**Back-assist suit for farm and care work**

**Who needs it and why**
- People who bend, lift and squat all day, in fields, greenhouses and care homes, wear out their lower backs.
- Our customer is an equipment dealer who sells and hires out the suits and services them in his own workshop.
- The product is a worn suit that helps the wearer raise his trunk.

**What it must do**
- Give at least 75 N m over both hips together in the deepest squat.
- Never give more than 140 N m, however fast the wearer drops.
- Let each hip bend 100° forward and 15° back, each leg move out 25°, and the shoulders lean 25° to either side.
- Follow the lower back as it rounds, without riding up.

**Fit**
- One size for wearers of 155 to 175 cm, over work clothes.
- At most 6 kg, with everything needed in the field.
- At most 600 mm wide when worn and standing, for doorways and crop rows.

**Use**
- Outdoors, in rain, dust and mud.
- No outlet or other supply within reach during the day. Ready for work within 5 minutes.
- The wearer can take the help away with one hand, even when bent.
- 400 lifts a day, 250 days a year. The frame lasts five years.
- Wear parts may be changed once a year, with hand tools. Bearings and fasteners are catalogue sizes.

**Volume and cost**
- 300 suits a year.
- Works cost of €2,000 a suit, with no more than €10,000 for tooling.

**Design reasoning**

**What one hip has to give**

Half of 75 N m is 37.5 N m a hip, at the bottom of the squat. The 140 N m ceiling allows 70 N m a hip. A year is 400 × 250 = 100,000 lifts, so the frame sees 500,000.

**Decisions**

1. **Store the wearer's own lowering, in air.** Motors would need two sealed drives, a battery, sensors and a controller, which the cost and the mud speak against. A steel spring is light enough: 1,500 N over 70 mm stores ½ × 1,500 × 0.07 = 52 J, about 0.4 kg of wire at 145 J/kg. But a bent wearer could only let it off through a clutch that opens under 1,500 N. Air leaves through a small valve, and the charge sets the help. I use two sealed, braided air muscles, which bending stretches.

2. **A 44 mm muscle on a 25 mm lever.** The braid lies at 49° at 44 mm, so its limiting diameter is 44 / sin 49° = 58 mm and its area 2,670 mm². At 70 mm of stretch the braid factor (3 cos² − 1) is about 1.2. At 0.63 MPa the pull is 0.63 × 2,670 × 1.2 = 2,000 N, or 50 N m a hip. I estimate 0.53 MPa in a slow squat from a 0.25 MPa charge, which gives 1,700 N and 42 N m.

3. **A relief valve sets the ceiling.** It sits beside the muscles and opens at 0.8 MPa: 2,000 × 0.8 / 0.63, near 2,500 N. That is 62.5 N m a hip, and the rope run is sized for it. A fast drop can outrun it, so a second, small one in the pump's head, before the fill check, caps the charge at 0.28 MPa. A slow squat squeezes the air by (0.53 + 0.1) / (0.25 + 0.1) = 1.8, and a drop too fast to shed heat raises its absolute pressure 1.8^1.4 = 2.28 times. From 0.31 MPa, a tenth over the cap, that makes 0.41 × 2.28 − 0.1 = 0.83 MPa and 2,000 × 0.83 / 0.63 = 2,630 N, or 132 N m over both hips with the first valve still shut. Without the cap, a charge above 0.33 MPa could pass 140 N m.

4. **The muscles lie in the legs of an inverted Y.** Upright tubes over the hips would be 2 × (230 + 35.6) = 531 mm wide, beside the elbows. Legs that slope 22.5° each aim the pull at the hips, and the rope needs one turn of 56° to reach the joint. The hips are 496 mm wide over their screws.

5. **The legs are folded, not extruded.** An extrusion die would serve only 300 × 2 × 0.387 = 232 m a year and eat into the tooling limit. Each leg is 1.5 mm 5052-H32, eight-sided, 71 x 55 mm, so flat faces meet the flat plates. A brake can't close a tube, so it is two half shells with a riveted lap. Rivets keep the temper that welding would soften. Windows save mass and give access to the rope's end.

6. **Fibre rope in two legs.** Steel rope of 4 mm wants a pulley of about 20 diameters, 80 mm, wider than the leg. An endless HMPE strop with two 3 mm legs bends at 32 / 3 = 10.7 on the guide pulley; one 4 mm leg would bend at 8. Two legs break at 20 kN. At the hip's eye, bending and spread leave 20 × 0.73 × 0.91 = 13.3 kN, a factor of 5.3 at 2,500 N. The 12 kN fork has a little less, 4.8. Keeper pins 1 mm off the pulley lips hold the slack rope in.

7. **A second axis for the rounding back.** With a hip hinge alone the frame would ride up. A 55 mm link adds a waist hinge with 40° of travel. Its pulley stands 5 mm off the hinge, so the rope's lever grows from 23.2 to 26 mm as the waist bends. I estimate that the load asks 23.8 to 25.5 mm, so the link should settle between its stops.

8. **The hip takes torque and tilt.** At the ceiling the pad pushes 62.5 / 0.272 = 230 N, 127 mm inboard of the joint: a tilting moment of 29 N m. Two sealed 7001A bearings, back to back, are there to take it with the rope's pull; their load has still to be set against the catalogue's static rating. Two 3 mm plates straddle the link. Spring pins 48.4 mm apart carry the torque into the thigh frame, 62.5 / 0.0484 = 1,290 N each before the tilt adds its share.

9. **The thigh swings out freely.** A fore-and-aft pin allows 30°, and a light spring returns the arm. The pad tilts 20° each way on the bent 16 mm tube.

10. **The back plate hangs on a ball.** Near the top of its post it sits 559 mm from the hip axes, so the straps pull 125 / 0.559 = 224 N at the relief valve's setting. A wearer of 155 cm needs it at about 559 × 155 / 175 = 495 mm, where the fastest drop makes 132 / 0.495 = 267 N. I allow 280 N, which is reached 88 mm below the top setting, and a mark on the post, still to be drawn, must end the range there. Each strap's 140 N then pulls 59 mm outside the socket screws, where holes and slit leave 32 of the back plate's 42 mm: 140 × 59 / (32 × 3² / 6) = 172 MPa. The sheet yields near 190 and the countersinks take more, so the plate isn't shown to hold: it must be thicker, or its lip's help worked out. The straps' ladder locks are bought to hold 400 N. The ball's screw slides in a slotted post to set the height, and a key reaches it through the plate. Ladder locks let the seat belt in or out by 25 mm a side.

11. **One air line, no cables.** A 6 mm tube joins both muscles, the relief valve, a gauge and a helper's vent button. The fill hose runs through two grommets and down the left leg to a hand pump and a slide valve at the wearer's left hand.

**How each family is made**

- Frame plates, rib and shells: laser-cut 5052, folded where needed at a 1.5 mm inside radius. The rear plate is 2 mm thick, the others 1.5 mm. The back plate is made alike, at 3 mm.
- Thigh plates: laser-cut 6061-T6, drilled and reamed. Thigh arms: 6061 tube, bent twice.
- Muscle plugs: turned 6061-T6. Crimp rings: turned from soft 6061 tube, then swaged.
- Brackets, links, hip pulleys, forks, knuckles, caps: milled 6061-T6. At 300 to 600 a year a casting would need a pattern or die and the same bores afterwards.
- Guide and waist pulleys: turned 6061, left bare and checked for wear with the rope.
- Waist pins: 420 stainless, hardened and ground for their lined bushes. Hip pins: turned 420.
- Ball seat, pad and valve blocks: milled acetal.
- Soft parts: cut and sewn; the foams and spacer fabric on cheap steel-rule dies.
- Bought: bearings, bushes, strop, rigging fork, fittings, pump, buckles, fasteners. The pump's head is tapped M5 for its relief valve.

**Order of assembly, and service**

1. Crimp the muscles, and pin each strop's eye into its fork.
2. Rivet each leg's lap, then the legs and rib to the rear plate; add the post and the front plate.
3. Slide each muscle in from the top, and fix its cap with screws through the tube.
4. Fit the leg ends, draw the ropes through, drive the keeper pins, and fit the hip pulleys with the ropes' eyes on their posts.
5. Close the thigh frames; add back plate, valves, tubes and straps.

For a new rope the hip pulley comes off outward with the outer thigh plate, the keeper pins are punched out through their holes, and the fork's clip is reached through the leg's window.

**Check against the brief**

- 75 N m: to be tested. Calculated 84 N m in a slow deep squat, 100 N m at 0.63 MPa, both at the full 70 mm, with the hip at 120° and the waist at 40°. At 100° of hip the stretch is 61 mm and the braid factor 1.07, so even 0.53 MPa would give 0.53 × 2,670 × 1.07 × 0.05 = 76 N m, and the pressure is lower there. If wearers squat no deeper, the charge or the muscle must change.
- Ceiling of 140 N m: to be tested. The relief valve's setting makes about 125 N m. A fast drop may pass that for a moment, but from the capped charge I calculate 132 N m at most. That holds for air as cool as when it was pumped. The cap can't let off a charge that warms later: 15 °C more makes 0.41 × 308 / 293 = 0.431 MPa absolute, from which the fastest drop reaches 140 N m. So the instructions have the charge let off and pumped anew when the day warms. Any tyre pump fits the fill thread and would get round the cap, so the instructions allow only the suit's own. Instructions can't promise a ceiling, so it stays open: the fill needs a thread that tyre pumps don't fit, and the first valve's flow in the fastest drop has to be worked out.
- Hip 100° and 15°: met, 120° and 20°. A thick thigh touches the waist belt at about 117°.
- Legs out 25°: met, 30° from a stance that leans 5° inward, so 25° past upright. Shoulders 25°: met, 30°.
- Following the back: 40° of waist travel, to be tested on wearers.
- Wearers of 155 to 175 cm, over work clothes: to be tested. On a short wearer the back plate sits lower and the straps pull harder; ball and straps are worked out for 280 N, at the lowest setting; the back plate stays open.
- 6 kg: to be weighed. Piece by piece, with pump, I estimate 5.6 kg.
- 600 mm wide: about 543 mm over the pump as drawn, but it hangs on its hose and can swing out, so this isn't shown until a holder keeps it in.
- Rain, dust and mud: to be tested. The hip bearings are sealed and there are no electrics. The waist pulleys' 6805 bearings must be ordered sealed too.
- No outside supply: met, by the hand pump. Ready in 5 minutes: to be tested; I expect some 140 pump strokes.
- One-hand release: missed for a bent wearer. It is a 5 mm slide at the left hand, but the valve hangs on its hose and has to be found when bent. A holder on the left leg end must keep it in one place, and let it go for pumping. Its grip, its reach and its room beside the folding link have to be worked out.
- 500,000 lifts: to be tested, once the rear plate's fatigue at its rivet holes and the hip bearings' load are worked out.
- Yearly wear parts: to be tested. The strop is one, changed after a year or 100,000 lifts and looked at monthly; no bending test backs that life yet. Hex keys, a punch, a hammer and pliers change it.
- Catalogue bearings and fasteners: met. An M4 x 18 screw and a 55 mm shoulder would lie between the usual ISO lengths, so the ball is bored deeper for an M4 x 16 and the swing pin has a 50 mm shoulder. Guide and swing pins have the 11 mm thread of ISO 7379; the guide pin's end stands about 1 mm out of the bracket. The swing pin's shoulder reaches 4 mm into the fork's front lug, where the pad's moments of 43 and 29 N m press it with about 1,200 N, or 37 MPa.
- €2,000 and €10,000: not costed. Folded legs, milled joints and the lack of moulds, casting dies and electronics serve them.

**Weak spots I accept**

- The help fades as the wearer rises: at half stretch the braid factor is 0.72 against 1.2, and the pressure is lower too.
- With one hip working alone at the relief valve's 2,500 N, a rear plate of 1.5 mm would see about 209 MPa and could take a set, as it yields near 190. At 2 mm, for some 65 g more, I estimate 209 × 1.5 / 2 = 157 MPa, and 157 × 2,630 / 2,500 = 165 MPa in the fastest drop.
- The ball runs dry on its aluminium cap at up to 6.3 MPa. Its play is checked with the rope.

**Not yet in the model**

- Needed before release: the valve's holder, the mark on the post that ends the back plate's range, a back plate that is shown to hold, and a fill thread that tyre pumps don't fit.

design.py (build123d, millimetres) builds the pieces and their assembly, and ends with product, the parts list, where each made piece names the folder of its shop programs. Part 1 of 3:

FILE: design.py
"""Worn back-assist suit: two air muscles in an inverted-Y frame pull ropes round pulleys on the thigh frames."""
import functools
from math import acos, asin, atan2, copysign, cos, degrees, hypot, radians, sin, tan

from build123d import *


# ---------------------------------------------------------------- sizes
# Back frame: x to the wearer's right, y forward from 1.5 mm behind the rear plate's inner face, z up from the top rivets.
hip_height = 316  # above the lowest point
frame_tilt = 7
sheet = 1.5
rear_sheet = 2  # the rear plate: at 1.5 it could take a set when one hip works alone
sheet_radius = 1.5
frame_depth = 60
leg_angle = 22.5
rivet_x = 57
rivet_pitch = 130
rivet_d = 3.2
rivet_hole = 3.3
lead_in = 0.4
press = 0.02  # holes for dowels and bearing rings are so much under size
bush_fit = (0.02, 0.04)  # a wrapped bush in its H7 seat: its bore and its outside are so much over size
barb = 0.09  # push-in parts grip by so much
clinch_hole = {3: 4.2, 4: 5.4}
clear = {3: 3.4, 4: 4.5, 5: 5.5, 6: 6.6}
pitch = {3: 0.5, 4: 0.7, 5: 0.8, 6: 1, 7.7: 0.794, 9.73: 0.907}

# Leg: an eight-sided tube of two folded shells. "Down" is measured along it from the top rivet.
seam_face = 30
side_face = 26
leg_bends = (37.5, 60, 45, 37.5)
seam_gap = 0.5
axis_to_seam = 24.5
rivet_to_corner = 14.5
leg_top = -22
leg_end = 365
end_screw_in = 6
seam_screw_x = 7
seam_lap = 8.5  # on the far side each shell reaches so far past the middle
lap_rivets = (0, 85, 170, 240, 280, 320)
window_tips = (10, 330)
window_rear = ((10, 25, 60), (42, 290), (10, 316, 50))  # round corner of the upper edge, the straight run, round corner of the lower edge
window_front = (52, 92, 280, 302, 320)
window_depth = 17.5
strap_bolt_down = 284
plug_play = 0.1
plug_length = 12

# Rear and front plate
plate_top = 15
plate_start = -21
plate_end = 272
rear_plate_edge = (-21, 12)  # inner and outer corner, across the leg
front_plate_edge = (-5, 27)
crotch_z = -140
crotch_radius = 45
tube_notch = (16, 19, 4)  # width, depth, corner
post_notch = (21, 50, 4)
grommet_at = (53, -88)
grommet_hole = 12
spare_holes = ((-30, -34), (30, -27), (-36, -71), (28, -100))
rib_rivets = ((5, -136), (21, -150), (37, -153), (55, -158), (85, -174))
front_windows = ((0, -90, 52), (48, -35, 34), (-48, -35, 34))  # for lightness: place, diameter
rib_windows = (34, 46, 3)  # for lightness: diameter, pitch, count
rib_front_rivets = ((20, -136), (60, -136))
rib_lip = 18
rib_z = -125
rib_half = 72

# Post and back plate
post = 20  # 20 x 20 slotted section, 6 mm slots
post_length = 248
post_top = (114, 162)
post_lean = 18
post_bolts = (193, 236)
post_core = 4.2
slot_floor = 3.9
slot_lip = 2
cheek = 8
cheek_thread = 8
cheek_rear_screws = (8, -6, -20)
cheek_front_screws = (6, -50)
ball_d = 16
ball_play = 0.1
ball_neck = 8
ball_out = 13
ball_below_top = 20
seat_thick = 9.5
socket_cap_thick = 4.5
socket_size = (38, 24)
socket_screws = (13, 7)
socket_mouth = 14
key_hole = 5  # through seat and plate: a key reaches the screw that sets the height
pad_hole = 6
back_swing = 30
back_tilt = 10
back_thick = 3
back_top = (50, 26)
back_tip_x = 96
back_slant = 22
back_lip_at = -16
back_lip = (10, 25)  # straight length, angle
back_lip_x = (89, 80)
back_countersink = 6.8  # for ISO 10642 M3
back_slit = (36, 3, 21.5)  # under the top edge: length, width, height
strap_slot = (30, 4)
strap_slot_along = 26
strap_bar = 10
back_pad_size = (100, 38, 8, 10)
back_pad_rise = 4

# Muscle
cap_flange = 2.5
cover_screw_at = (24, 12)
cap_hole = 9
stud_span = 50
stud_clearance = 7.5  # under the thread, for the plain part of the yoke screw
yoke_thick = 6
yoke_radius = 22
plug_d = 24  # the land that the bladder seals on
plug_barbs = (0.5, 0.5, 2, (13, 17, 21))  # on the land: height, crest, ramp, where each begins
plug_neck = (23, 8)  # diameter and length; the braid is swaged into it, behind a collar
collar_width = 1.5
plug_head = (32, 10)
plug_body = 33
plug_grooves = (22.4, 1.5, (1, 4))  # in the neck: root, width, where each begins
plug_bore = 5
plug_hollow = (16, 25)
air_bore = 4
tube_d = 6  # 6 x 4 polyurethane air tube
cartridge = (10, 14)  # push-in cartridge for 6 mm tube
bladder_wall = 1.25  # of the 20 x 1.5 tube, as the land stretches it
bladder_swollen = 0.8  # its wall at the muscle's full diameter
braid_wall = 1
braid_bedded = 0.6  # under the crimped ring
braid_bead = 1.5  # its cut end is melted to a bead, which lies behind the ring
muscle_d = 44
muscle_top = -3
muscle_end = 277
muscle_shoulder = 18
ring_size = (35, 24)
end_flange = 2
end_body = 26
end_thread = 17
disc_size = (45, 2)
terminal = (12, 24, 58)  # screwed in, thread, whole length
terminal_fork = (12, 5, 16, 5)  # diameter, gap, its depth, pin
clevis_pin = (15, 8, 1.5)  # length, head, its thickness
clevis_hole = 5.1
clevis_play = 0.3  # between head and clip
clevis_clip = (3.2, 7, 0.6)  # DIN 6799: groove, outside, thickness
# The rope is an HMPE strop, wound endless to its length, pre-stretched and coated. Its two legs run side by side and share the pull; each eye is a seized bight of the loop, so there is no splice
rope_d = 3  # each leg
rope_break = 10000  # N, each leg
eye_d = 10  # both eyes bend round this: the thimble's root and the hip pulley's post
eye_length = 14  # from its centre to its seizing
thimble_size = (13, 4.8)

# Waist and hip. Across the joint, z is measured outward from the middle of the link.
hip_x = 230  # the rope's plane
waist_at = (78, -395.5)
link_length = 55
link_droop = 30
link_thick = 22
waist_range = (0, 40)
hip_range = (-20, 120)
swing_range = (0, 30)
pad_range = (-20, 20)
collar = 3
bracket_faces = (206, 241)  # inner and outer
tongue_faces = (213, 225)
bracket_radius = 20
tongue = (18, 16, 20)  # from the waist axis to its underside, its two stop faces and its top
tongue_top = 60  # the way its top faces
tongue_rounds = (3, 30)  # at its corners, between its stop faces
bracket_rear = ((1.5, -346), (22, -373))
housing_radius = 21
housing_drop = 9
housing_taper = 20
bracket_slope = 30
bracket_fillet = 9
bracket_pocket = (8, 20)  # wall, depth
bracket_well = (36, 35, (6, 2))  # diameter, depth, place
rope_bore = (14, 52)
eye_bore = (22, 44)  # takes the rope's eye and the clevis pin at full stretch, however the fork is turned
guide_pitch_d = 32
guide_size = (33.5, 9)
guide_hub = (17, 6.5)  # between the recesses for its washers: diameter, width
sheave_lip = 0.4  # a pulley fills its slot, and its groove flares out to lips of this width, so that a slack rope slides back in
sheave_bevel = 0.3  # outside each lip
sheave_arc = 75  # the groove is round so far to each side of its flat root
keeper_pin = (3, 22)  # ISO 2338, across the groove where the rope leaves the guide pulley and where it meets the waist pulley
keeper_hole = 28  # right through, so that the pin can be punched out for a new rope
keeper_gap = 1  # from the pulley's lips, a third of the rope
keeper_angles = (-40, -125)  # round the guide pulley and round the waist pulley
keeper_lug = (4.5, 14, 8.5)  # under the tongue: radius, reach and radius of its fillets
guide_washer = (8.4, 16, 1.6)
guide_slot = (10, 21, 18)  # width, reach up the leg, depth past the pin
rope_window = (40, -10)  # reach up the leg, floor
guide_cheek = 15
guide_seat = (52, 2)  # diameter, and how far down the leg from the pin its centre lies
guide_screw = (8, 25, 6, 11)  # stripper bolt: shoulder, its length, thread, its length
guide_bush = (10, 6)
waist_pin_d = 12
pin_play = 0.025  # f7
waist_bush = (14, 7, 20, 1)  # outside, length, flange, its thickness
waist_head = (18, 2)
waist_play = 0.2
# The waist pulley stands off the waist axis, so that the rope's lever grows from 23.2 to 26 mm as the waist bends. The load asks 23.8 to 25.5: the joint comes to rest between its stops.
eccentric = (5, -52)  # throw, direction
waist_bearing = (25, 37, 7)  # 6805
waist_shoulder = 28
waist_pitch_d = 43
waist_pulley_d = 44.5
waist_pulley_faces = (-4.5, 3.8)  # the flange of the link's bush passes over the outer one
waist_lip = 35  # the hole in the lip that the bearing seats on
bond_gap = 0.03  # for retaining compound
link_boss = 21
link_hub_radius = 33
link_bulge = (32, -28, 21)
link_dip = 30
link_web = 7
link_gap = 0.6
link_ear = (13, 25, 120)  # the inner cheek: its radius behind and before the waist pin, and the way its flanks face
rope_way = (9, -24.8, 50)  # drilled along the link: diameter, offset, end
hip_bearing = (12, 28, 8)  # two 7001A back to back, for the moment of the pad
hub_d = 34
hub_lip = 1.5
hub_hole = 24
pulley_pitch_d = 50
pulley_d = 54
pulley_floor = 4.5  # it takes the overhung pull of the rope, and fills the room over the bearings
pulley_fillet = 1  # from the floor to the boss and to the drum
rope_groove = 6.4  # for both legs
groove_radius = 1.6
groove_lip = 1  # of the hip pulley, toward the link's web
neck_width = 20
neck_angle = -73
eye_post = 28  # from the hip axis
eye_channel = 4  # round the post
eye_blend = 6  # the eye's inner leg leaves the drum over this radius
side_gap = 0.5
thigh_plate = 3
thigh_plate_radius = 29
pulley_pins = ((29, -29), (39, -40))
fork_screws = ((12, -55), (52, -58))
fork_pins = ((11, -64), (53, -40))  # far apart: the outer plate brings them the rope's torque and the couple of the pad's offset
shear_pin = 5  # ISO 8752
hip_spigot = 10
hip_thread = 12
belt_hub = (24, 8)  # diameter, thickness
belt_bush = (12, 9, 18, 1)

# Thigh frame: x forward and y up from the hip axis
fork_top = -48
fork_web = -72
fork_lugs = (-6, 2, 40, 60)
fork_window = (30, -57, 14)
fork_horn = (14, 15.5)  # stands up between the plates, before the hip pulley's foot, and takes the front pin: length, height
fork_round = 10
swing_y = -84
swing_lean = 5
swing_screw = (8, 50, 6, 11)
swing_bush = (10, 9.5, 15, 1)
swing_play = 0.2
knuckle_size = 22
knuckle_head = 18  # below the swing axis
knuckle_length = 44
knuckle_round = 21
knuckle_slot = (14, 10)  # for the spring: width, floor below the axis
knuckle_bore = 16.1
arm_pin = 23  # below the swing axis; it lies across, on the tube's neutral axis and near its idle end
spring_wire = 2
spring_mean = 16
spring_turns = 5
spring_pitch = 2.1
spring_legs = (17, 13)
spring_preload = 52  # 520 N mm, twice what arm and pad weigh on it
sleeve_d = 12.5
sleeve_bore = 8.2
arm_tube = (16, 2.5)
arm_start = 13
arm_drop = 245
arm_inward = 39
pad_drop = 198
arm_forward = 107
arm_across = 137
arm_radius = 40
pad_across = 110
pad_block = (48, 52, 24, 14, 12, 6)  # length, height, barrel, behind and before the tube, foot
pad_bore = 16.2
pad_stud_y = 19
pad_pin = (4, 22)
pad_shell = (80, 2, 48, 70, 20, 12)  # height, thickness, flat, radius and angle of the wings, their ends
pad_corner = 10
cushion_thick = 10

# Air lines
manifold_z = 72
port_reach = 20
port_depth = 13
fitting_d = 12.5
riser_radius = 45
riser_corner = 37
tee_lean = 25
relief_size = (18, 10, 26)  # diameter, neck, body
tie_z = 3
valve_at = (6, -28)  # the top of its main passage
valve_x = (-10, 20)
valve_height = 48
valve_thick = 24
valve_axis = 13
valve_ear = (9, 4, (12, 28))  # width, thickness, its screws below the top
valve_seams = (2, 1, (10, 25, 40))  # width, depth, below the top
gauge_down = 17
vent_down = 34
vent_stroke = 2
port_thread = (9.73, 7)  # G1/8
inlet_drop = 22
hose_radius = 15  # the least for this tube
hose_off_leg = 10  # over the waist belt's screw
hose_clip_down = 337
pump_at = (-251, 25, -495)
pump_lean = 20
pump_size = (17, 105, 7, 76)  # barrel and its length, rod and how far it stands out
pump_cap = 5
pump_outlet = (31, -10)
pump_stroke = 70
pump_thread = 7.7  # 8V1, as on a tyre valve
charge_port = (5, 5, 8)  # under the pump's head, for the relief valve that caps the charge: thread, depth, its seat below the middle
release_stroke = 5

# Harness
belt_pitch = -6
belt_rear = 104
belt_height = 100
belt_drop = 30
belt_foam = 6
belt_arcs = ((300, 20), (105, 70))
belt_flat = 8
belt_end = 8
cloth = 1
facing_height = 86
facing_arc = (21, 100, 38, 18)  # its ends stand off the foam and cover the seat locks: flat, radius, angle, end
belt_webbing = 38
seat_sewn = 10  # the seat webbing is sewn on over so many degrees of the belt's rear arc
seat_wrap = 38  # and lies loose on so many degrees of its side arc
seat_rise = 12  # from the belt's middle toward the hip pin
seat_lead = 6  # from the side arc to the lock
seat_tail = (6, 29, 76, 5)  # enough to let the belt out by 25 mm: straight, angle, radius, straight
seat_loop = (14, 20)  # from its screws to its ends and to the lock's bar
loop_flare = (20, 3)  # from its two flat layers to the bar: angle, radius
loop_gap = 0.04  # between its layers
belt_foot = (-17, -2, 34, 5)  # of the belt arm, behind the hip axis: rear, front, width, corner
belt_well = 19  # in the foot, for the hip screw's washer
belt_clamp = (16, 38, 3)
belt_screws = (24, 8.5)  # apart, depth of thread
belt_countersink = 9  # for ISO 10642 M4
waist_bolt_down = 302  # on the leg's front face: the waist belt lies over the crests of the pelvis, above the thighs' path
waist_hem = 22  # its turned-back end
waist_corner = (10, 105, 4)  # from its screw: straight, angle, radius
waist_flank = (125, 100)  # straight, and radius round the belly
waist_tail = 36
waist_pad = (44, 6, 55, 25)  # height, thickness, length before and after the bend
buckle_bar = (24, 4)
strap_width = 25
shoulder_pad = (50, 5)
# A strap's run: (straight, angle, inner radius, skew of the bend), ..., last straight
top_loop = ((24, -30, 3, 0), (22.6, 55, 2, 0), (5, 90, 1.2, 0), (8.4, 65, 1.2, 0))  # through the slot
bar_tacks = (2, 21, (4, 12, 20))  # sew the tail to the strap: width, length, places along the tail
over_shoulder = ((67, 32, 40, 56), (43, 93, 95, 17), (43, 77, 70, -46))
lock_loop = ((46, -200, 2.2, 0), (11.5, 20, 3, 0), 22)
lower_heading = 37
strap_fold = ((28, -20, 3, 0), (5.8, 200, 1.2, 0))  # the end is turned back on itself and bar-tacked
lower_run = (*strap_fold, (44, 53, 10, -18), (180, 180, 2.2, 0), (35, -115, 10, -53), 185)
lock_bars = 14
strap_end = 20
eyelet = (4.5, 6, 12, 0.3)  # bore, barrel, flange, its thickness
glide_at = (11, 42)


# ---------------------------------------------------------------- drawing aids
def polar(r, angle):
    return Vector(r * cos(radians(angle)), r * sin(radians(angle)))


def rounded(*corners):
    """A face from corners (x, y) or (x, y, radius)."""
    points, marks = [Vector(c[0], c[1]) for c in corners], []
    for k, p in enumerate(points):
        a, b = (points[k - 1] - p).normalized(), (points[(k + 1) % len(points)] - p).normalized()
        r, half = (corners[k][2] if len(corners[k]) > 2 else 0), radians(a.get_angle(b)) / 2
        marks.append((p + a * (r / tan(half)), p + (a + b).normalized() * (r / sin(half) - r), p + b * (r / tan(half))) if r else (p,))
    return closed(marks)


def wrapped(*circles):
    """A face whose edge runs anticlockwise round circles (x, y, radius); a negative radius is a hollow."""
    normals, marks = [], []
    for a, b in zip(circles, circles[1:] + circles[:1]):
        normals.append(degrees(atan2(b[1] - a[1], b[0] - a[0]) - acos((a[2] - b[2]) / hypot(b[0] - a[0], b[1] - a[1]))))
    for k, (x, y, r) in enumerate(circles):
        turn = (normals[k] - normals[k - 1]) % 360 - 360 * (r < 0)
        marks.append(tuple(Vector(x, y) + polar(r, normals[k - 1] + turn * f) for f in ((0, 0.5, 1) if r else (0,))))
    return closed(marks)


def meet(a, b):
    """Where two lines cross; each is given by the way that it faces and its distance from the origin."""
    (s, p), (t, q) = a, b
    return polar(p, s) + polar((q - p * cos(radians(t - s))) / sin(radians(t - s)), s + 90)


def closed(marks):
    edges = []
    for here, there in zip(marks, marks[1:] + marks[:1]):
        edges += [Edge.make_three_point_arc(*here)] if len(here) == 3 else []
        edges += [Edge.make_line(here[-1], there[0])] if (here[-1] - there[0]).length > 1e-6 else []
    face = Face(Wire(edges))
    return face if face.normal_at().Z > 0 else -face


def both_sides(half):
    """Corners given for x > 0, and their mirror image."""
    return [*half, *((-c[0], *c[1:]) for c in reversed(half) if c[0])]


def turned(*profile):
    """A solid of revolution about z from corners (r, z)."""
    with BuildPart() as body:
        with BuildSketch(Plane.XZ):
            add(rounded(*profile))
        revolve(axis=Axis.Z)
    return body.part


def tap_depths(d, depth):
    """Drill and its depth for a blind thread."""
    return round(d - pitch[d], 1), depth + 3 * pitch[d]


def tap_hole(d, depth):
    """A blind tapped hole below z = 0, with its drill's point."""
    drill, deep = tap_depths(d, depth)
    return turned((0, 0), (d / 2, 0), (d / 2, -depth), (drill / 2, -depth), (drill / 2, -deep), (0, -deep - 0.3 * drill))


def bore(d, depth, pointed=False):
    """A bore below z = 0, with a lead-in; it ends flat, or in the drill's point."""
    return turned((0, 0), (d / 2 + lead_in, 0), (d / 2, -lead_in), (d / 2, -depth), (0, -depth - 0.3 * d * pointed))


def route(points, radius):
    """A centre line through points, with round corners."""
    points, edges = [Vector(p) for p in points], []
    last = points[0]
    for before, p, after, r in zip(points, points[1:], points[2:], radius if isinstance(radius, tuple) else [radius] * len(points)):
        a, b = (before - p).normalized(), (after - p).normalized()
        half = radians(a.get_angle(b)) / 2
        edges += [Edge.make_line(last, p + a * (r / tan(half)))]
        last = p + b * (r / tan(half))
        edges += [Edge.make_three_point_arc(p + a * (r / tan(half)), p + (a + b).normalized() * (r / sin(half) - r), last)]
    return Wire(edges + [Edge.make_line(last, points[-1])])


def pipe(path, d, inside):
    with BuildPart() as body:
        with BuildSketch(Plane(path @ 0, z_dir=path % 0)):
            Circle(d / 2)
            Circle(inside / 2, mode=Mode.SUBTRACT)
        sweep(path=path)
    return body.part


def fold(step, thick, share=1):
    """From the start of a strip's bend to a share of the way round it. step: straight, angle, inner radius, skew."""
    _, angle, radius, skew = step
    r = copysign(radius + thick / 2, angle)
    along = radians(angle) * share * r * tan(radians(skew))
    return Rot(0, 0, -skew) * Pos(0, along, r) * Rot(0, -angle * share, 0) * Pos(0, 0, -r) * Rot(0, 0, skew)


def stations(run, thick):
    """Where each straight of a strip begins, and where the last one ends."""
    places = [Location()]
    for step in run[:-1]:
        places.append(places[-1] * Pos(step[0], 0, 0) * fold(step, thick))
    return places + [places[-1] * Pos(run[-1], 0, 0)]


def strip(run, width, thick):
    """Webbing, foam or sheet that starts along x and is bent as its run says; a positive angle bends it toward z."""
    def across(place, skew=0):
        return (place * Rot(0, 0, -skew) * Location(Plane.YZ)) * Face.make_rect(width / cos(radians(skew)), thick)

    places = stations(run, thick)
    with BuildPart() as body:
        last = across(places[0])
        for place, step in zip(places, run[:-1]):
            start, (_, angle, radius, skew) = place * Pos(step[0], 0, 0), step
            loft([last, across(start, skew)], ruled=True)
            if skew:
                count = max(4, round(abs(angle) / 10))
                loft([across(start * fold(step, thick, k / count), skew) for k in range(count + 1)])
            else:
                revolve(across(start), Axis((0, 0, copysign(radius + thick / 2, angle)), (0, -angle, 0)).located(start), abs(angle))
            last = across(start * fold(step, thick), skew)
        loft([last, across(places[-1])], ruled=True)
    return body.part


def facing(origin, z_dir, x_dir=None):
    return Location(Plane(origin, x_dir=x_dir, z_dir=z_dir) if x_dir is not None else Plane(origin, z_dir=z_dir))


def point(place, x=0, y=0, z=0):
    return (place * Pos(x, y, z)).position


def way(place, x, y, z):
    return (point(place, x, y, z) - place.position).normalized()


def flip(v):
    return Vector(-v.X, v.Y, v.Z)


def left(place):
    """The place on the wearer's left that matches one on his right, for a piece that is mirrored about its own XZ plane."""
    return facing(flip(place.position), flip(way(place, 0, 0, 1)), flip(way(place, 1, 0, 0)))


def pair(place, turn=Location()):
    return [place, left(place) * turn]


def pairs(places):
    return [*places, *map(left, places)]


def mirrored(piece):
    with BuildPart() as body:
        add(piece)
        mirror(about=Plane.XZ, mode=Mode.REPLACE)
    return body.part


DOWN = Rot(180, 0, 0)
ROUND = Rot(0, 0, 180)

# ---------------------------------------------------------------- sizes that follow
hip_at = Vector(*waist_at) + polar(link_length, -link_droop)
FRAME = Pos(0, 0, hip_height) * Rot(frame_tilt, 0, 0) * Pos(0, -hip_at.X, -hip_at.Y)
front_y = sheet + frame_depth
rear_y = sheet - rear_sheet  # the rear plate's outer face

headings = [sum(leg_bends[:k]) for k in range(5)]
seam_turn = leg_bends[0]
corner_face = (frame_depth - seam_face * sin(radians(seam_turn)) - side_face * sin(radians(2 * seam_turn))) / sin(radians(leg_bends[2]))
leg_corners = [Vector(0, -axis_to_seam)]
for size, heading in zip((seam_face / 2, side_face, corner_face, side_face), headings):
    leg_corners.append(leg_corners[-1] + polar(size, heading))
leg_corners.append(Vector(0, leg_corners[-1].Y))
rear_corner = Vector(-seam_face / 2, -axis_to_seam).rotate(Axis.Z, seam_turn)
axis_across, axis_y = rivet_to_corner - rear_corner.X, sheet - rear_corner.Y
RIVET_LINE = Pos(rivet_x, 0, 0) * Rot(0, -leg_angle, 0)
LEG = RIVET_LINE * Pos(axis_across, axis_y, 0) * Rot(0, 0, seam_turn)
front_rivet_across = axis_across + ((leg_corners[3] + leg_corners[4]) / 2).rotate(Axis.Z, seam_turn).X
leg_rivets = [k * rivet_pitch for k in range(3)]
top_screw, end_screw = leg_top + end_screw_in, leg_end - end_screw_in
lap_step = {"rear": 0, "front": sheet}


def leg_outline(inset=0):
    """The corners of half the leg's section, inset from its outside."""
    inward = [polar(1, h + 90) for h in headings]
    moves = [inward[0], *((a + b) / (1 + a.dot(b)) for a, b in zip(inward, inward[1:])), inward[-1]]
    return [c + m * inset for c, m in zip(leg_corners, moves)]


def shell_outline(kind, inset=0):
    """The corners of a shell's section; on the far side the front shell laps over the rear one."""
    *corners, last, _ = leg_outline(inset)
    last += polar(lap_step[kind] / sin(radians(headings[3])), headings[3])
    return [Vector(seam_gap / 2, corners[0].Y), *corners[1:], last, Vector(-seam_lap, last.Y)]


def on_lap(down):
    """A place on the outside of the far seam."""
    return facing((0, leg_corners[-1].Y + sheet, -down), (0, 1, 0))


def leg_section(inset=0):
    radius = sheet_radius + sheet - min(inset, sheet)
    return rounded(*both_sides([(c.X, c.Y, radius) for c in leg_outline(inset)[1:5]]))


def facet(k):
    """The outside of a shell's face k, counted from the seam: x runs round the leg, y up it."""
    return Plane(leg_corners[k], x_dir=polar(1, headings[k]), z_dir=polar(1, headings[k] - 90))


def on_facet(k, along, down, hand=1):
    """A place on a face of the right leg, in the leg's coordinates; hand 1 is the front shell, -1 the rear one."""
    place = Location(facet(k)) * Pos(along, -down, 0)
    return place if hand > 0 else left(place)


def on_leg(across, down):
    """x and z of a point beside the rivet line."""
    p = point(RIVET_LINE, across, 0, -down)
    return p.X, p.Z


end_screws = {1: ((0, seam_screw_x), (2, corner_face / 2), (3, side_face / 2)), -1: ((0, seam_screw_x),)}
end_screw_places = [on_facet(k, along, end_screw, hand) for hand in end_screws for k, along in end_screws[hand]]
top_screw_places = [on_facet(0, seam_screw_x, top_screw, hand) for hand in (1, -1)]

# The rope runs down the leg's axis to a corner in the hip pulley's plane, and from there under the waist pulley to the hip pulley.
rope_down = way(LEG, 0, 0, -1)
rope_corner = LEG.position + rope_down * ((hip_x - LEG.position.X) / rope_down.X)
eccentric_at = Vector(*waist_at) + polar(*eccentric)
to_waist, to_hip = eccentric_at - Vector(rope_corner.Y, rope_corner.Z), hip_at - eccentric_at
rope_slope = degrees(atan2(to_waist.Y, to_waist.X) - asin(waist_pitch_d / 2 / to_waist.length))
last_slope = degrees(atan2(to_hip.Y, to_hip.X) - asin((pulley_pitch_d - waist_pitch_d) / 2 / to_hip.length))
rope_out = Vector(0, cos(radians(rope_slope)), sin(radians(rope_slope)))
rope_turn = rope_down.get_angle(rope_out)
guide_at = rope_corner + (rope_out - rope_down).normalized() * (guide_pitch_d / 2 / cos(radians(rope_turn / 2)))
GUIDE = facing(guide_at, rope_down.cross(rope_out), rope_down)  # z: its pin, outward; x: down the leg
WAIST = facing((hip_x, *waist_at), (1, 0, 0), (0, 1, 0))
LINK = WAIST * Rot(0, 0, -link_droop)
ECCENTRIC = WAIST * Pos(polar(*eccentric))
THIGH = facing((hip_x, 0, hip_height), (1, 0, 0), (0, 1, 0))
half_link = link_thick / 2
half_pack = half_link + side_gap
link_turn = link_droop - frame_tilt  # from the thigh's angles to the link's
knuckle_x = (fork_lugs[1] + fork_lugs[2]) / 2
knuckle_width = fork_lugs[2] - fork_lugs[1] - 2 * swing_bush[3] - swing_play
KNUCKLE = THIGH * Pos(knuckle_x, swing_y, 0) * Rot(swing_lean, 0, 0)
PAD = KNUCKLE * Pos(arm_forward, -pad_drop, -pad_across)
POST = Pos(0, *post_top) * Rot(-post_lean, 0, 0)
BALL = POST * facing((0, post / 2 + ball_out, -ball_below_top), (0, -1, 0), (1, 0, 0))  # z toward the post, y up it
BACK = BALL * Pos(0, 0, -seat_thick)  # the back plate's rear face
socket_holes = [(i * socket_screws[0], j * socket_screws[1]) for i in (1, -1) for j in (1, -1)]
strap_slot_at = Vector(*back_top) + polar(strap_slot_along, -back_slant) + polar(strap_bar + strap_slot[1] / 2, -back_slant - 90)
cheek_x = post / 2 + cheek / 2
VALVE = Pos(valve_at[0], rear_y, valve_at[1])
valve_ear_holes = [(valve_x[0] - valve_ear[0] / 2, -down) for down in valve_ear[2]]
plug_seat = leg_top + plug_length


# ---------------------------------------------------------------- back frame
def plate_outline(edge, notch):
    inner, outer = edge
    return both_sides([(0, plate_top - notch[1]), (notch[0] / 2, plate_top - notch[1], notch[2]), (notch[0] / 2, plate_top, 1),
                       (on_leg(0, plate_start)[0] - (on_leg(0, plate_start)[1] - plate_top) / tan(radians(leg_angle)), plate_top, 3),
                       (*on_leg(outer, plate_start), 2), (*on_leg(outer, plate_end), 2), (*on_leg(inner, plate_end), 8), (0, crotch_z, crotch_radius)][1:])


rear_rivets = both_sides([on_leg(0, down) for down in leg_rivets] + list(rib_rivets))
front_rivets = both_sides([on_leg(front_rivet_across, down) for down in leg_rivets] + list(rib_front_rivets))
rear_screws = both_sides([(cheek_x, z) for z in cheek_rear_screws])
front_screws = both_sides([(cheek_x, z) for z in cheek_front_screws])


def make_rear_plate():
    with BuildPart() as plate:
        with BuildSketch():
            add(rounded(*plate_outline(rear_plate_edge, tube_notch)))
            with Locations(*rear_rivets, *spare_holes):
                Circle(rivet_hole / 2, mode=Mode.SUBTRACT)
            with Locations(*rear_screws):
                Circle(clear[4] / 2, mode=Mode.SUBTRACT)
            with Locations(*both_sides([grommet_at])):
                Circle(grommet_hole / 2, mode=Mode.SUBTRACT)
            with Locations(*((valve_at[0] + x, valve_at[1] + z) for x, z in valve_ear_holes)):
                Circle(clinch_hole[3] / 2, mode=Mode.SUBTRACT)
        extrude(amount=rear_sheet)
    return plate.part


def make_front_plate():
    with BuildPart() as plate:
        with BuildSketch():
            add(rounded(*plate_outline(front_plate_edge, post_notch)))
            with Locations(*front_rivets):
                Circle(rivet_hole / 2, mode=Mode.SUBTRACT)
            with Locations(*front_screws):
                Circle(clear[4] / 2, mode=Mode.SUBTRACT)
            for x, z, d in ((-grommet_at[0], grommet_at[1], grommet_hole), *front_windows):
                with Locations((x, z)):
                    Circle(d / 2, mode=Mode.SUBTRACT)
        extrude(amount=sheet)
    return plate.part


rib_flange = both_sides([(rib_half, rib_z), (rib_half, rib_z - rib_lip), (rib_rivets[-1][0] + 12, rib_rivets[-1][1] - 9, 5),
                         (rib_rivets[2][0] + 15, rib_rivets[-1][1] - 9), (0, crotch_z + 1, crotch_radius)])


def make_crotch_rib():  # a channel between the plates
    with BuildPart() as rib:
        with BuildSketch(Plane.YZ):
            low = rib_z - frame_depth
            add(rounded((0, low), (0, rib_z, sheet_radius + sheet), (frame_depth, rib_z, sheet_radius + sheet), (frame_depth, rib_z - rib_lip),
                        (frame_depth - sheet, rib_z - rib_lip), (frame_depth - sheet, rib_z - sheet, sheet_radius), (sheet, rib_z - sheet, sheet_radius), (sheet, low)))
        extrude(amount=2 * rib_half, both=True)
        with BuildSketch(Plane.XZ):
            add(rounded(*rib_flange))
        extrude(amount=-frame_depth, mode=Mode.INTERSECT)
        for y, holes in ((0, rib_rivets), (frame_depth, rib_front_rivets)):
            with Locations(*(facing((x, y, z), (0, 1, 0)) for x, z in both_sides(holes))):
                Hole(rivet_hole / 2, 2 * sheet)
        with Locations((0, frame_depth / 2, rib_z)), GridLocations(rib_windows[1], 0, rib_windows[2], 1):
            Hole(rib_windows[0] / 2, 2 * sheet)
    return rib.part


bend_reach = (sheet_radius + sheet) * tan(radians(seam_turn / 2))  # from the seam face's corner to the ends of its bend
seam_flat = seam_face / 2 - bend_reach
# The window's edge, as (along the face, down the leg): on the seam face, then on the face beside it.
shell_window = {
    "rear": ([(0, window_tips[0]), window_rear[0], (seam_flat, window_rear[1][0])], [(bend_reach, window_rear[1][0]), (bend_reach, window_rear[1][1])],
             [(seam_flat, window_rear[1][1]), window_rear[2], (0, window_tips[1])]),
    "front": ([(0, window_tips[0]), (seam_flat, window_front[0])],
              [(bend_reach, window_front[0]), (window_depth, window_front[1], 40), (window_depth, window_front[2], 60), (window_depth - 4, window_front[3], 30), (bend_reach, window_front[4])],
              [(seam_flat, window_front[4]), (0, window_tips[1])])}
shell_holes = {  # face, along it, down the leg, diameter
    kind: [(0, seam_screw_x, top_screw, clear[4]), *((k, along, end_screw, clear[4]) for k, along in end_screws[hand]), *((*line, down, rivet_hole) for down in leg_rivets)]
    for kind, hand, line in (("rear", -1, (1, rivet_to_corner)), ("front", 1, (3, side_face / 2)))}
strap_bolts = ((2, corner_face / 2, strap_bolt_down), (3, side_face / 2, waist_bolt_down))  # of the side strap and of the waist belt
shell_holes["front"] += [(*bolt, clinch_hole[4]) for bolt in strap_bolts]
lap_holes = [(end_screw, clear[4]), *((down, rivet_hole) for down in lap_rivets)]


def leg_shell(kind, hand):  # half a leg: a brake can't close the tube, so it has a riveted lap on the far side
    outside, inside = shell_outline(kind), shell_outline(kind, sheet)
    upper, middle, lower = ([(c[0], -c[1], *c[2:]) for c in edge] for edge in shell_window[kind])
    with BuildPart() as shell:
        with BuildSketch(Plane.XY.offset(-leg_top)):
            add(rounded(*((c.X, c.Y, (sheet_radius + sheet) * (0 < k < 5)) for k, c in enumerate(outside)), *((c.X, c.Y, sheet_radius * (0 < k < 5)) for k, c in enumerate(inside[::-1]))))
        extrude(amount=leg_top - leg_end)
        with BuildSketch(facet(0)):
            add(rounded(*upper, *lower))
        extrude(amount=2 * sheet, both=True, mode=Mode.SUBTRACT)
        with BuildSketch(facet(1)):
            add(rounded((-2 * sheet, middle[0][1]), *middle, (-2 * sheet, middle[-1][1])))
        extrude(amount=2 * sheet, both=True, mode=Mode.SUBTRACT)
        for k, along, down, d in shell_holes[kind]:
            with Locations(on_facet(k, along, down)):
                Hole(d / 2, 2 * sheet)
        for down, d in lap_holes:
            with Locations(on_lap(down)):
                Hole(d / 2, 3 * sheet)
        if hand < 0:
            mirror(about=Plane.YZ, mode=Mode.REPLACE)
    return shell.part


def make_rear_shell_right():
    return leg_shell("rear", -1)


def make_rear_shell_left():
    return leg_shell("rear", 1)


def make_front_shell_right():
    return leg_shell("front", 1)


def make_front_shell_left():
    return leg_shell("front", -1)


cover_screws = [(s * cover_screw_at[0], s * cover_screw_at[1]) for s in (1, -1)]


def make_leg_cap():
    """z = 0 is the end of the leg."""
    with BuildPart() as cap:
        extrude(leg_section(), cap_flange)
        extrude(leg_section(sheet + plug_play), -plug_length)
        chamfer(cap.faces().sort_by(Axis.Z)[0].edges(), 0.5)
        Hole(cap_hole / 2)
        with Locations(Pos(0, 0, -plug_length) * DOWN):
            add(bore(plug_head[0] + 0.2, plug_head[1]), mode=Mode.SUBTRACT)
        with GridLocations(stud_span, 0, 2, 1):
            Hole(5 / 2)
        with Locations(Pos(0, 0, -plug_length) * DOWN), GridLocations(stud_span, 0, 2, 1):
            Hole(clear[5] / 2, stud_clearance)
        with Locations(*(Pos(0, 0, leg_top) * place for place in top_screw_places)):
            Hole(4 / 2, 14)
        with Locations(*cover_screws):
            Hole(3 / 2)
    return cap.part


def make_cap_cover():
    with BuildPart() as cover:
        with BuildSketch():
            add(leg_section())
            Circle(cap_hole / 2, mode=Mode.SUBTRACT)
            with GridLocations(stud_span, 0, 2, 1):
                Circle(clear[5] / 2, mode=Mode.SUBTRACT)
            with Locations(*cover_screws):
                Circle(clear[3] / 2, mode=Mode.SUBTRACT)
        extrude(amount=sheet)
    return cover.part


post_bolt_at = [point(POST, 0, 0, -down) for down in post_bolts]


def make_post_cheek():  # x forward and y up, as in the frame
    low = post_bolt_at[1]
    with BuildPart() as block:
        with BuildSketch():
            add(rounded((sheet, plate_top - 1, 1), (sheet, cheek_rear_screws[-1] - 7, 3), (low.Y - 6, low.Z - 9, 6), (front_y, low.Z - 9, 12), (front_y, plate_top - 1, 1)))
            add(rounded((16, 6, 4), (16, -24, 4), (45, -56, 4), (45, 6, 4)), mode=Mode.SUBTRACT)
            with Locations(*((p.Y, p.Z) for p in post_bolt_at)):
                Circle(clear[5] / 2, mode=Mode.SUBTRACT)
        extrude(amount=cheek / 2, both=True)
        with Locations(*(facing((sheet, z, 0), (-1, 0, 0)) for z in cheek_rear_screws), *(facing((front_y, z, 0), (1, 0, 0)) for z in cheek_front_screws)):
            add(tap_hole(4, cheek_thread), mode=Mode.SUBTRACT)
    return block.part


def post_outline():
    lip = post / 2 - slot_lip
    slot = both_sides([(3, post / 2), (3, lip), (5.8, lip), (5.8, lip - 1), (2.7, slot_floor)])
    quarter = [(post / 2, post / 2, 1), *slot]
    return [(*tuple(Vector(c[0], c[1]).rotate(Axis.Z, 90 * k))[:2], *c[2:]) for k in range(4) for c in quarter]


def make_post():
    with BuildPart() as bar:
        extrude(rounded(*post_outline()), -post_length)
        Hole(post_core / 2)
        with Locations(*(facing((0, 0, -down), (1, 0, 0)) for down in post_bolts)):
            Hole(clear[5] / 2)
    return bar.part


ball_r = (ball_d - ball_play) / 2
ball_flat = 6
ball_foot = (11, 2)
ball_counterbore = (7.5, 2.5)  # diameter; its floor lies this far past the centre


def make_pivot_ball():
    with BuildPart() as ball:
        Sphere(ball_r)
        add(turned((0, 0), (ball_neck / 2, 0), (ball_neck / 2, ball_out - ball_foot[1], 1), (ball_foot[0] / 2, ball_out - ball_foot[1]), (ball_foot[0] / 2, ball_out), (0, ball_out)))
        split(bisect_by=Plane.XY.offset(-ball_flat))
        Hole(clear[4] / 2)
        with Locations(Pos(0, 0, ball_counterbore[1])):
            Cylinder(ball_counterbore[0] / 2, ball_d, align=(Align.CENTER, Align.CENTER, Align.MAX), mode=Mode.SUBTRACT)
    return ball.part


def make_ball_seat():  # z = 0 is the ball's centre
    with BuildPart() as seat:
        with BuildSketch():
            RectangleRounded(*socket_size, 4)
        extrude(amount=-seat_thick)
        Sphere(ball_d / 2, mode=Mode.SUBTRACT)
        Hole(key_hole / 2)
        with Locations(*socket_holes):
            Hole(clear[3] / 2)
    return seat.part


def make_ball_cap():
    with BuildPart() as cap:
        with BuildSketch():
            RectangleRounded(*socket_size, 4)
        extrude(amount=socket_cap_thick)
        Sphere(ball_d / 2, mode=Mode.SUBTRACT)
        Hole(socket_mouth / 2)
        with Locations(*socket_holes):
            Hole(3 / 2)
    return cap.part


back_tip = (back_tip_x, back_top[1] - (back_tip_x - back_top[0]) * tan(radians(back_slant)))
back_outline = [(back_lip_x[0], back_lip_at), (back_tip[0] + 1, back_tip[1], 4), (*back_top, 8)]
back_lip_outline = both_sides([(back_lip_x[0], 0), (back_lip_x[1], -back_lip[0], 10)])


def make_back_plate():
    """z = 0 is the rear face; the lip turns toward the wearer."""
    hinge = Pos(0, back_lip_at, -2 * back_thick)
    with BuildPart() as plate:
        with BuildSketch():
            add(rounded(*both_sides(back_outline)))
            with Locations(*(Location((s * strap_slot_at.X, strap_slot_at.Y), -s * back_slant) for s in (1, -1))):
                RectangleRounded(*strap_slot, 1.5, mode=Mode.SUBTRACT)
            with Locations((0, back_slit[2])):
                SlotOverall(*back_slit[:2], mode=Mode.SUBTRACT)
        extrude(amount=-back_thick)
        revolve(plate.faces().sort_by(Axis.Y)[0], Axis(hinge.position, (1, 0, 0)), back_lip[1])
        extrude(hinge * Rot(back_lip[1], 0, 0) * Pos(0, 0, back_thick) * rounded(*back_lip_outline), back_thick)
        with Locations(*(Pos(x, y, -back_thick) * DOWN for x, y in socket_holes)):
            CounterSinkHole(clear[3] / 2, back_countersink / 2, counter_sink_angle=90)
        Hole(key_hole / 2)
    return plate.part


back_pad_holes = [(x, y + back_pad_rise) for x, y in ((0, 0), *socket_holes)]


def make_back_pad():  # spacer fabric
    with BuildPart() as pad:
        with BuildSketch():
            RectangleRounded(*back_pad_size[:2], back_pad_size[3])
            with Locations(*back_pad_holes):
                Circle(pad_hole / 2, mode=Mode.SUBTRACT)
        extrude(amount=back_pad_size[2])
    return pad.part


# ---------------------------------------------------------------- muscle
# Each end: the ring closes to the stretched bladder and the bedded braid, so that each barb squeezes the rubber by its own height, two fifths of the wall.
# It swages the bare braid into the neck. Its bore there is smaller than the collar, so the pull locks it.
collar_d = plug_d + 2 * bladder_wall
ring_bore = collar_d + 2 * braid_bedded
collar_rise = (collar_d - plug_neck[0]) / 2
land_start = plug_neck[1] + collar_rise + collar_width


def collar_flank(over):
    """The 45 degree step from neck to collar, so far outside the plug: (radius, distance in from the ring's outer end)."""
    foot = plug_neck[1] - over * tan(radians(22.5))
    return [(plug_neck[0] / 2 + over, foot), (collar_d / 2 + over, foot + collar_rise)]


def barb_outline(a):
    """A barb that begins so far in from the ring's outer end; its steep face holds the bladder against the pull."""
    high, crest, ramp, _ = plug_barbs
    return [(plug_d / 2, a), (plug_d / 2 + high, a), (plug_d / 2 + high, a + crest), (plug_d / 2, a + crest + ramp)]


def plug_profile(start, way):
    """Neck, collar and barbed land of a muscle plug; the ring's outer end lies at z = start."""
    (root, width, places), neck = plug_grooves, plug_neck[0] / 2
    grooves = [corner for a in places for corner in ((neck, a), (root / 2, a), (root / 2, a + width), (neck, a + width))]
    barbs = [corner for a in plug_barbs[3] for corner in barb_outline(a)]
    return [(r, start + way * s) for r, s in ((neck, -braid_bead), *grooves, *collar_flank(0), (collar_d / 2, land_start), (plug_d / 2, land_start), *barbs)]


def make_top_plug():  # z = 0 is the underside of its head
    r, high, start = plug_head[0] / 2, plug_head[1], plug_seat - muscle_top
    with BuildPart() as plug:
        with BuildSketch(Plane.XZ):
            add(rounded((0, high), (r - 0.5, high), (r, high - 0.5), (r, 0), (collar_d / 2, 0), (collar_d / 2, start + braid_bead), *plug_profile(start, -1),
                        (plug_d / 2, 1 - plug_body), (plug_d / 2 - 1, -plug_body), (0, -plug_body)))
        revolve(axis=Axis.Z)
        Hole(plug_bore / 2)
        with Locations((0, 0, -plug_body)):
            Hole(plug_hollow[0] / 2, plug_hollow[1])
        with Locations(Pos(0, 0, high)):
            add(bore(*cartridge), mode=Mode.SUBTRACT)
    return plug.part


end_face = -braid_bead - end_flange

def make_end_plug():  # z = 0 is the ring's outer end
    r = ring_size[0] / 2
    with BuildPart() as plug:
        with BuildSketch(Plane.XZ):
            add(rounded((0, end_face), (r - 0.5, end_face), (r, end_face + 0.5), (r, -braid_bead), *plug_profile(0, 1),
                        (plug_d / 2, end_body - 1), (plug_d / 2 - 1, end_body), (0, end_body)))
        revolve(axis=Axis.Z)
        with Locations(Pos(0, 0, end_face) * DOWN):
            add(tap_hole(6, end_thread), mode=Mode.SUBTRACT)
    return plug.part


def make_crimp_ring():  # as swaged, from its outer end upward; the wall keeps its section
    r, length = ring_size[0] / 2, ring_size[1]
    (neck, foot), (seal, top) = flank = collar_flank(braid_bedded)
    waist = (r ** 2 - seal ** 2 + neck ** 2) ** 0.5
    with BuildPart() as ring:
        with BuildSketch(Plane.XZ):
            add(rounded((neck, 0), *flank, (seal, length), (r, length), (r, top), (waist, foot), (waist, 0)))
        revolve(axis=Axis.Z)
        chamfer(ring.edges().group_by(Axis.Z)[0] + ring.edges().group_by(Axis.Z)[-1], 0.5)
    return ring.part


def muscle_face(under, belly, *end):
    """A face of the charged muscle's wall, from z = 0 downward: so far under the braid's outside at the rings and at the belly; end: its corners under a ring."""
    length, grip = muscle_end - muscle_top, ring_size[1] + 1.5 + under * tan(atan2(muscle_d - ring_bore, muscle_shoulder) / 2)
    half = [*end, (ring_bore / 2 - under, grip, 3 + under), (muscle_d / 2 - belly, grip + muscle_shoulder / 2, 20 - under)]
    return [(c[0], -c[1], *c[2:]) for c in half] + [(c[0], c[1] - length, *c[2:]) for c in reversed(half)]


def make_bladder():  # sold as plain tube
    outside = muscle_face(braid_bedded, braid_wall, (collar_d / 2, land_start))
    inside = muscle_face(braid_bedded + bladder_wall, braid_wall + bladder_swollen, (plug_d / 2, land_start))
    return turned(*outside, *reversed(inside))


def make_braid():  # sold as plain sleeve
    plain, neck = ring_size[1] + muscle_shoulder + 4, plug_neck[0] / 2
    outside = muscle_face(0, 0, (collar_d / 2, -braid_bead), (collar_d / 2, 0), (neck + braid_bedded, 0), *collar_flank(braid_bedded))
    inside = muscle_face(braid_bedded, braid_wall, (neck, -braid_bead), *collar_flank(0))
    with BuildPart() as braid:
        add(turned(*outside, *reversed(inside)))
        with BuildSketch(Plane.XY.offset(-plain)):
            with PolarLocations(muscle_d / 2 + 3.8, 30, 6):
                Circle(4)
        extrude(amount=muscle_top - muscle_end + 2 * plain, mode=Mode.SUBTRACT)  # the ribs of the weave
    return braid.part


def make_yoke():
    with BuildPart() as yoke:
        with BuildSketch():
            add(wrapped((stud_span / 2, 0, 7), (0, 0, yoke_radius), (-stud_span / 2, 0, 7), (0, 0, yoke_radius)))
            Circle(collar_d / 2 + 0.25, mode=Mode.SUBTRACT)
            with GridLocations(stud_span, 0, 2, 1):
                Circle(clear[5] / 2, mode=Mode.SUBTRACT)
        extrude(amount=yoke_thick)
    return yoke.part


def make_guide_disc():
    with BuildPart() as disc:
        with BuildSketch():
            Circle(disc_size[0] / 2)
            Circle(clear[6] / 2, mode=Mode.SUBTRACT)
        extrude(amount=disc_size[1])
    return disc.part


# ---------------------------------------------------------------- waist and hip
BRACKET = Pos(*guide_at).inverse()  # the bracket's origin is the guide pulley's centre
collar_end = leg_end + collar
bracket_low = min(point(LEG, s * c.X, c.Y, -collar_end).X for c in leg_corners for s in (1, -1))
bracket_heel = next(p for p in (point(LEG, -c.X, c.Y, -collar_end) for c in leg_corners) if abs(p.X - bracket_low) < 1e-6)
slope_foot = bracket_heel.Z - (bracket_faces[0] - bracket_heel.X) * tan(radians(bracket_slope))
tongue_z = [x - hip_x for x in tongue_faces]
cheek_z = half_link - waist_bush[1] + waist_bush[3]  # the inside of the link's outer cheek
eccentric_top = cheek_z - waist_bush[3] - waist_play
waist_groove = (11, 4.5, sum(tongue_z) / 2)  # for the set screw: root, width, place
guide_keeper, waist_keeper = (polar(d / 2 + keeper_gap + keeper_pin[0] / 2, angle) for d, angle in zip((guide_size[0], waist_pulley_d), keeper_angles))
# Where the two keeper pins are driven in from the inner side; z points out of the bracket.
KEEPERS = [GUIDE * Pos(0, 0, -guide_cheek) * Pos(guide_keeper) * DOWN, ECCENTRIC * Pos(0, 0, bracket_faces[0] - hip_x) * Pos(waist_keeper) * DOWN]
keeper_sunk = (0, hip_x - bracket_faces[0] + cheek_z - side_gap - keeper_pin[1])
SET_SCREW = WAIST * facing(polar(tongue[2], tongue_top) + Vector(0, 0, waist_groove[2]), polar(1, tongue_top))


def bracket_profile():
    """Seen from the side: x forward and y up, as in the frame. Two flats on the tongue meet the floor of the link's slot at the ends of the waist's range."""
    top, (under, stop, over), (corner, nose) = waist_at[1] + 90, tongue, tongue_rounds
    (y0, z0), (y1, z1) = bracket_rear
    edges = [(-90, under), *((a - link_droop, stop) for a in waist_range), (tongue_top, over), (0, front_y - waist_at[0])]
    lug, (radius, reach, blend) = eccentric_at + waist_keeper, keeper_lug
    lug_blends = [(lug.X + s * reach, waist_at[1] - under - blend, -blend) for s in (-1, 1)]
    rounds = [(Vector(*waist_at) + meet((s, p - r), (t, q - r)), r) for (s, p), (t, q), r in zip(edges, edges[1:], (corner, nose, corner, -bracket_fillet))]
    return wrapped((y0 - 5, top, 0), (y0 - 5, z0 + 5 * (z0 - z1) / (y1 - y0), 0), (y1 - 12, z1 - 6, -12), (guide_at.Y, waist_at[1] - under + bracket_radius, bracket_radius),
                   lug_blends[0], (lug.X, lug.Y, radius), lug_blends[1], *((c.X, c.Y, r) for c, r in rounds), (front_y, top, 0))


def housing_profile():
    """Seen along the guide pin: the back of the bracket tapers from the leg to a round under the pulley, and steps out again for the keeper's lug."""
    foot, blend = housing_drop + housing_radius, keeper_lug[2]
    high = polar(housing_radius, housing_taper - 90) + polar(90, housing_taper + 180) + Vector(housing_drop, 0)
    return wrapped((housing_drop, 0, housing_radius), (foot + blend, blend, -blend), (2 * foot, 2 * blend, 0), (2 * foot, 80, 0), (high.X, 80, 0), (high.X, high.Y, 0))


def link_room():
    r = link_boss + link_gap
    return wrapped((*waist_at, r), (waist_at[0] - r, waist_at[1] - 40, 0), (waist_at[0] + 40, waist_at[1] - 40, 0), (waist_at[0] + 40, waist_at[1] + r, 0))


def ear_room():
    """What the link's inner cheek sweeps."""
    r, over, under = link_ear[0] + link_gap, link_ear[2] - link_droop + waist_range[1], -link_ear[2] - link_droop + waist_range[0]
    corners = (polar(r, under) + polar(45, under + 90), polar(60, -link_droop), polar(r, over) + polar(45, over - 90))
    return wrapped((*waist_at, r), *((waist_at[0] + c.X, waist_at[1] + c.Y, 0) for c in corners))


def pocket_section():
    return rounded(*both_sides([(c.X, c.Y, 8) for c in leg_outline(bracket_pocket[0])[1:5]]))


@functools.cache
def make_bracket_right():
    (inner, outer), (recess, boss) = bracket_faces, tongue_faces
    leg_end_plane = Plane(LEG * Pos(0, 0, -leg_end))
    with BuildPart() as bracket:
        extrude(leg_end_plane * leg_section(), -90)
        with BuildSketch(Plane.YZ.offset(inner)):
            add(rounded((bracket_heel.Y, waist_at[1] + 45), (bracket_heel.Y, waist_at[1] - 30), (waist_at[0] + 30, waist_at[1] - 30), (waist_at[0] + 30, waist_at[1] + 45)))
        extrude(amount=boss - inner)
        extrude(Plane.YZ.offset(outer) * bracket_profile(), -90, mode=Mode.INTERSECT)
        extrude(GUIDE * housing_profile(), 60, both=True, mode=Mode.INTERSECT)
        with BuildSketch(Plane.XZ):  # the inner side
            add(rounded((inner - 50, slope_foot + 50 * tan(radians(bracket_slope))), (inner - 50, slope_foot - 60), (inner, slope_foot - 60), (inner, slope_foot)))
        extrude(amount=-120, mode=Mode.SUBTRACT)
        extrude(Plane.YZ.offset(boss) * link_room(), outer - boss, mode=Mode.SUBTRACT)
        extrude(Plane.YZ.offset(inner) * ear_room(), recess - inner, mode=Mode.SUBTRACT)
        for d, top in ((waist_shoulder, -waist_bearing[2] / 2), (waist_bearing[0] - bond_gap, eccentric_top)):  # the eccentric
            with BuildSketch(Plane(ECCENTRIC).offset(tongue_z[1])):
                Circle(d / 2)
            extrude(amount=top - tongue_z[1])
        chamfer(bracket.faces().filter_by(Plane.YZ).filter_by_position(Axis.X, hip_x, outer - 1).sort_by(Axis.X)[-1].edges(), 0.3)
        extrude(leg_end_plane * leg_section(sheet + plug_play), plug_length)
        chamfer(bracket.faces().sort_by(Axis(LEG.position, -rope_down))[-1].edges(), 0.5)
        extrude(leg_end_plane.offset(plug_length) * pocket_section(), -bracket_pocket[1], mode=Mode.SUBTRACT)
        with Locations(LEG * Pos(0, 0, plug_length - leg_end)):
            Hole(rope_bore[0] / 2, rope_bore[1])
            Hole(eye_bore[0] / 2, eye_bore[1])
            with Locations(bracket_well[2]):
                Hole(bracket_well[0] / 2, bracket_well[1])
        for up, floor in (guide_slot[1:], rope_window):
            with BuildSketch(Plane(GUIDE * Pos(0, floor, 0) * Rot(90, 0, 0))):
                with Locations(((40 - up) / 2, 0)):
                    SlotOverall(40 + up, guide_slot[0])
            extrude(amount=70, mode=Mode.SUBTRACT)
        with BuildSketch(Plane(GUIDE * Pos(guide_seat[1], 0, -guide_cheek))):  # the seat of the guide pin's head
            Circle(guide_seat[0] / 2)
        extrude(amount=-15, mode=Mode.SUBTRACT)
        with Locations(GUIDE):
            Hole(guide_screw[2] / 2, guide_screw[1])
        with Locations(GUIDE * Pos(0, 0, -guide_cheek)):
            Hole(guide_screw[0] / 2, guide_screw[1])
        with Locations(WAIST * Pos(0, 0, eccentric_top)):
            add(bore(waist_pin_d, link_thick), mode=Mode.SUBTRACT)
        with Locations(*KEEPERS):
            Hole((keeper_pin[0] - press) / 2, keeper_hole)
        with Locations(SET_SCREW):
            Hole(4 / 2, tongue[2])
        with Locations(*(LEG * place for place in end_screw_places)):
            Hole(4 / 2, bracket_pocket[0] + 2)
        with Locations(LEG * on_lap(end_screw)):
            Hole(4 / 2, bracket_pocket[0] + sheet + 2)
    with BuildPart() as centred:
        add(BRACKET * bracket.part)
    return centred.part


def make_bracket_left():
    with BuildPart() as bracket:
        add(make_bracket_right())
        mirror(about=Plane.YZ, mode=Mode.REPLACE)
    return bracket.part


def sheave_side(d, width, pitch_d, groove=rope_groove):
    """Half the outside of a rope pulley: start, middle and end of the groove's round, then lip, edge and face."""
    r, edge = d / 2, width / 2 - sheave_bevel
    centre = Vector((pitch_d - rope_d) / 2 + groove_radius, groove / 2 - groove_radius)
    return [*(tuple(centre + polar(groove_radius, 180 - sheave_arc * share))[:2] for share in (0, 0.5, 1)), (r, edge - sheave_lip), (r, edge), (r - sheave_bevel, width / 2)]


def sheave_section(side, *hub, middle=0):
    """A rope pulley's section; the corners of its hub run from the upper face to the lower."""
    upper, lower = ([Vector(r, middle + s * z) for r, z in side[::s]] for s in (1, -1))
    return closed([*((p,) for p in lower[:3]), lower[3:], upper[:3], *((p,) for p in upper[3:]), *((Vector(p),) for p in hub)])


guide_side = sheave_side(*guide_size, guide_pitch_d)
waist_side = sheave_side(waist_pulley_d, waist_pulley_faces[1] - waist_pulley_faces[0], waist_pitch_d)
thimble_side = sheave_side(*thimble_size, eye_d + rope_d, 2 * groove_radius)
waist_rope_z = sum(waist_pulley_faces) / 2


def make_thimble():  # solid; it turns on the fork's pin until both legs pull alike
    with BuildPart() as thimble:
        with BuildSketch(Plane.XZ):
            add(sheave_section(thimble_side, (clevis_hole / 2, thimble_size[1] / 2), (clevis_hole / 2, -thimble_size[1] / 2)))
        revolve(axis=Axis.Z)
    return thimble.part


def make_guide_pulley():
    face, recess, half, seat = guide_size[1] / 2, guide_hub[0] / 2, guide_hub[1] / 2, guide_bush[0] / 2
    with BuildPart() as pulley:
        with BuildSketch(Plane.XZ):
            add(sheave_section(guide_side, (recess, face), (recess, half), (seat + lead_in, half), (seat, half - lead_in), (seat, -half), (recess, -half), (recess, -face)))
        revolve(axis=Axis.Z)
    return pulley.part


def make_waist_pulley():
    (back, face), half, seat = waist_pulley_faces, waist_bearing[2] / 2, (waist_bearing[1] - press) / 2
    with BuildPart() as pulley:
        with BuildSketch(Plane.XZ):
            add(sheave_section(waist_side, (seat + lead_in, face), (seat, face - lead_in), (seat, -half), (waist_lip / 2, -half), (waist_lip / 2, back), middle=waist_rope_z))
        revolve(axis=Axis.Z)
    return pulley.part


lap_z = tongue_z[0] - waist_bush[3]  # the inside of the link's inner cheek
ear_z = lap_z - half_link + cheek_z
pocket_z = link_web - half_link
pocket_r = pulley_d / 2 + link_gap
bearing_z = hub_lip - half_link
hub_top = bearing_z + 2 * hip_bearing[2]
neck_ends = [neck_angle + link_turn + a for a in hip_range]
# The two slots of the link's fork, for the bracket's tongue and for the waist pulley: floor, from z, to z
link_slots = ((tongue[1], lap_z, cheek_z), (eccentric[0] + waist_pulley_d / 2 + link_gap, tongue_z[1] - side_gap, cheek_z))


def link_outline():
    dip = polar(link_boss + link_dip, 66)
    return wrapped((0, 0, link_boss), link_bulge, (link_length, 0, link_hub_radius), (dip.X - 3, dip.Y + 7, -link_dip))


def link_opening():
    """What the hip pulley's neck sweeps; its two walls are the hip's stops."""
    hub, reach = Vector(link_length, 0), 70
    a, b = neck_ends
    walls = [hub + polar(neck_width / 2, a - 90), hub + polar(neck_width / 2, b + 90)]
    return rounded(*(tuple(p)[:2] for p in (walls[0], walls[0] + polar(reach, a), hub + polar(2 * reach, (a + b) / 2), walls[1] + polar(reach, b), walls[1])))


def ear_outline():
    """The inner cheek of the link's fork."""
    rear, front, flank = link_ear
    corner = polar(front - 4, flank - degrees(acos((rear - 4) / (front - 4))))
    with BuildSketch() as outline:
        add(wrapped((0, 0, rear), (corner.X, -corner.Y, 4), (2 * front, 0, front), (corner.X, corner.Y, 4)))
        Circle(front, mode=Mode.INTERSECT)
    return outline.sketch


@functools.cache
def make_link_right():
    """The waist axis is the origin, the hip axis lies along x, z points outward."""
    hub = Pos(link_length, 0, 0)
    with BuildPart() as link:
        extrude(link_outline(), half_link, both=True)
        extrude(Pos(0, 0, ear_z) * ear_outline(), -ear_z)
        with BuildSketch(Plane.XY.offset(pocket_z)):
            add(link_opening())
            with Locations(hub):
                Circle(pocket_r)
                Circle(hub_d / 2, mode=Mode.SUBTRACT)
        extrude(amount=link_thick, mode=Mode.SUBTRACT)
        with Locations(hub * Pos(0, 0, half_link)):
            Hole(hub_d / 2 + 1, half_link - hub_top)
            Hole(hub_hole / 2)
        with Locations(hub * Pos(0, 0, hub_top)):
            add(bore(hip_bearing[1] - press, hub_top - bearing_z), mode=Mode.SUBTRACT)
        for floor, low, high in link_slots:
            with Locations((floor, 0, low)):
                Box(link_length, 2 * link_length, high - low, align=(Align.MAX, Align.CENTER, Align.MIN), mode=Mode.SUBTRACT)
        with Locations(facing((0, rope_way[1], 0), (-1, 0, 0))):
            add(bore(rope_way[0], rope_way[2], pointed=True), mode=Mode.SUBTRACT)
        Hole(waist_bush[0] / 2)
    return link.part


def make_link_left():
    return mirrored(make_link_right())


pulley_z = pocket_z + side_gap
pulley_hollow = (hip_bearing[0] / 2 + 2, hub_d / 2 + side_gap, half_pack - pulley_floor)  # radius of the boss and of the drum's bore, height of the floor
groove_root = pulley_pitch_d / 2 - rope_d / 2
hip_rope_z = pulley_z + groove_lip + rope_groove / 2
eye_at = polar(eye_post, neck_angle)
throat_angle = neck_angle - degrees(2 * asin(eye_length / pulley_pitch_d))
eye_throat, eye_crest = (polar(groove_root + r, throat_angle) for r in (eye_channel / 2, -eye_blend))
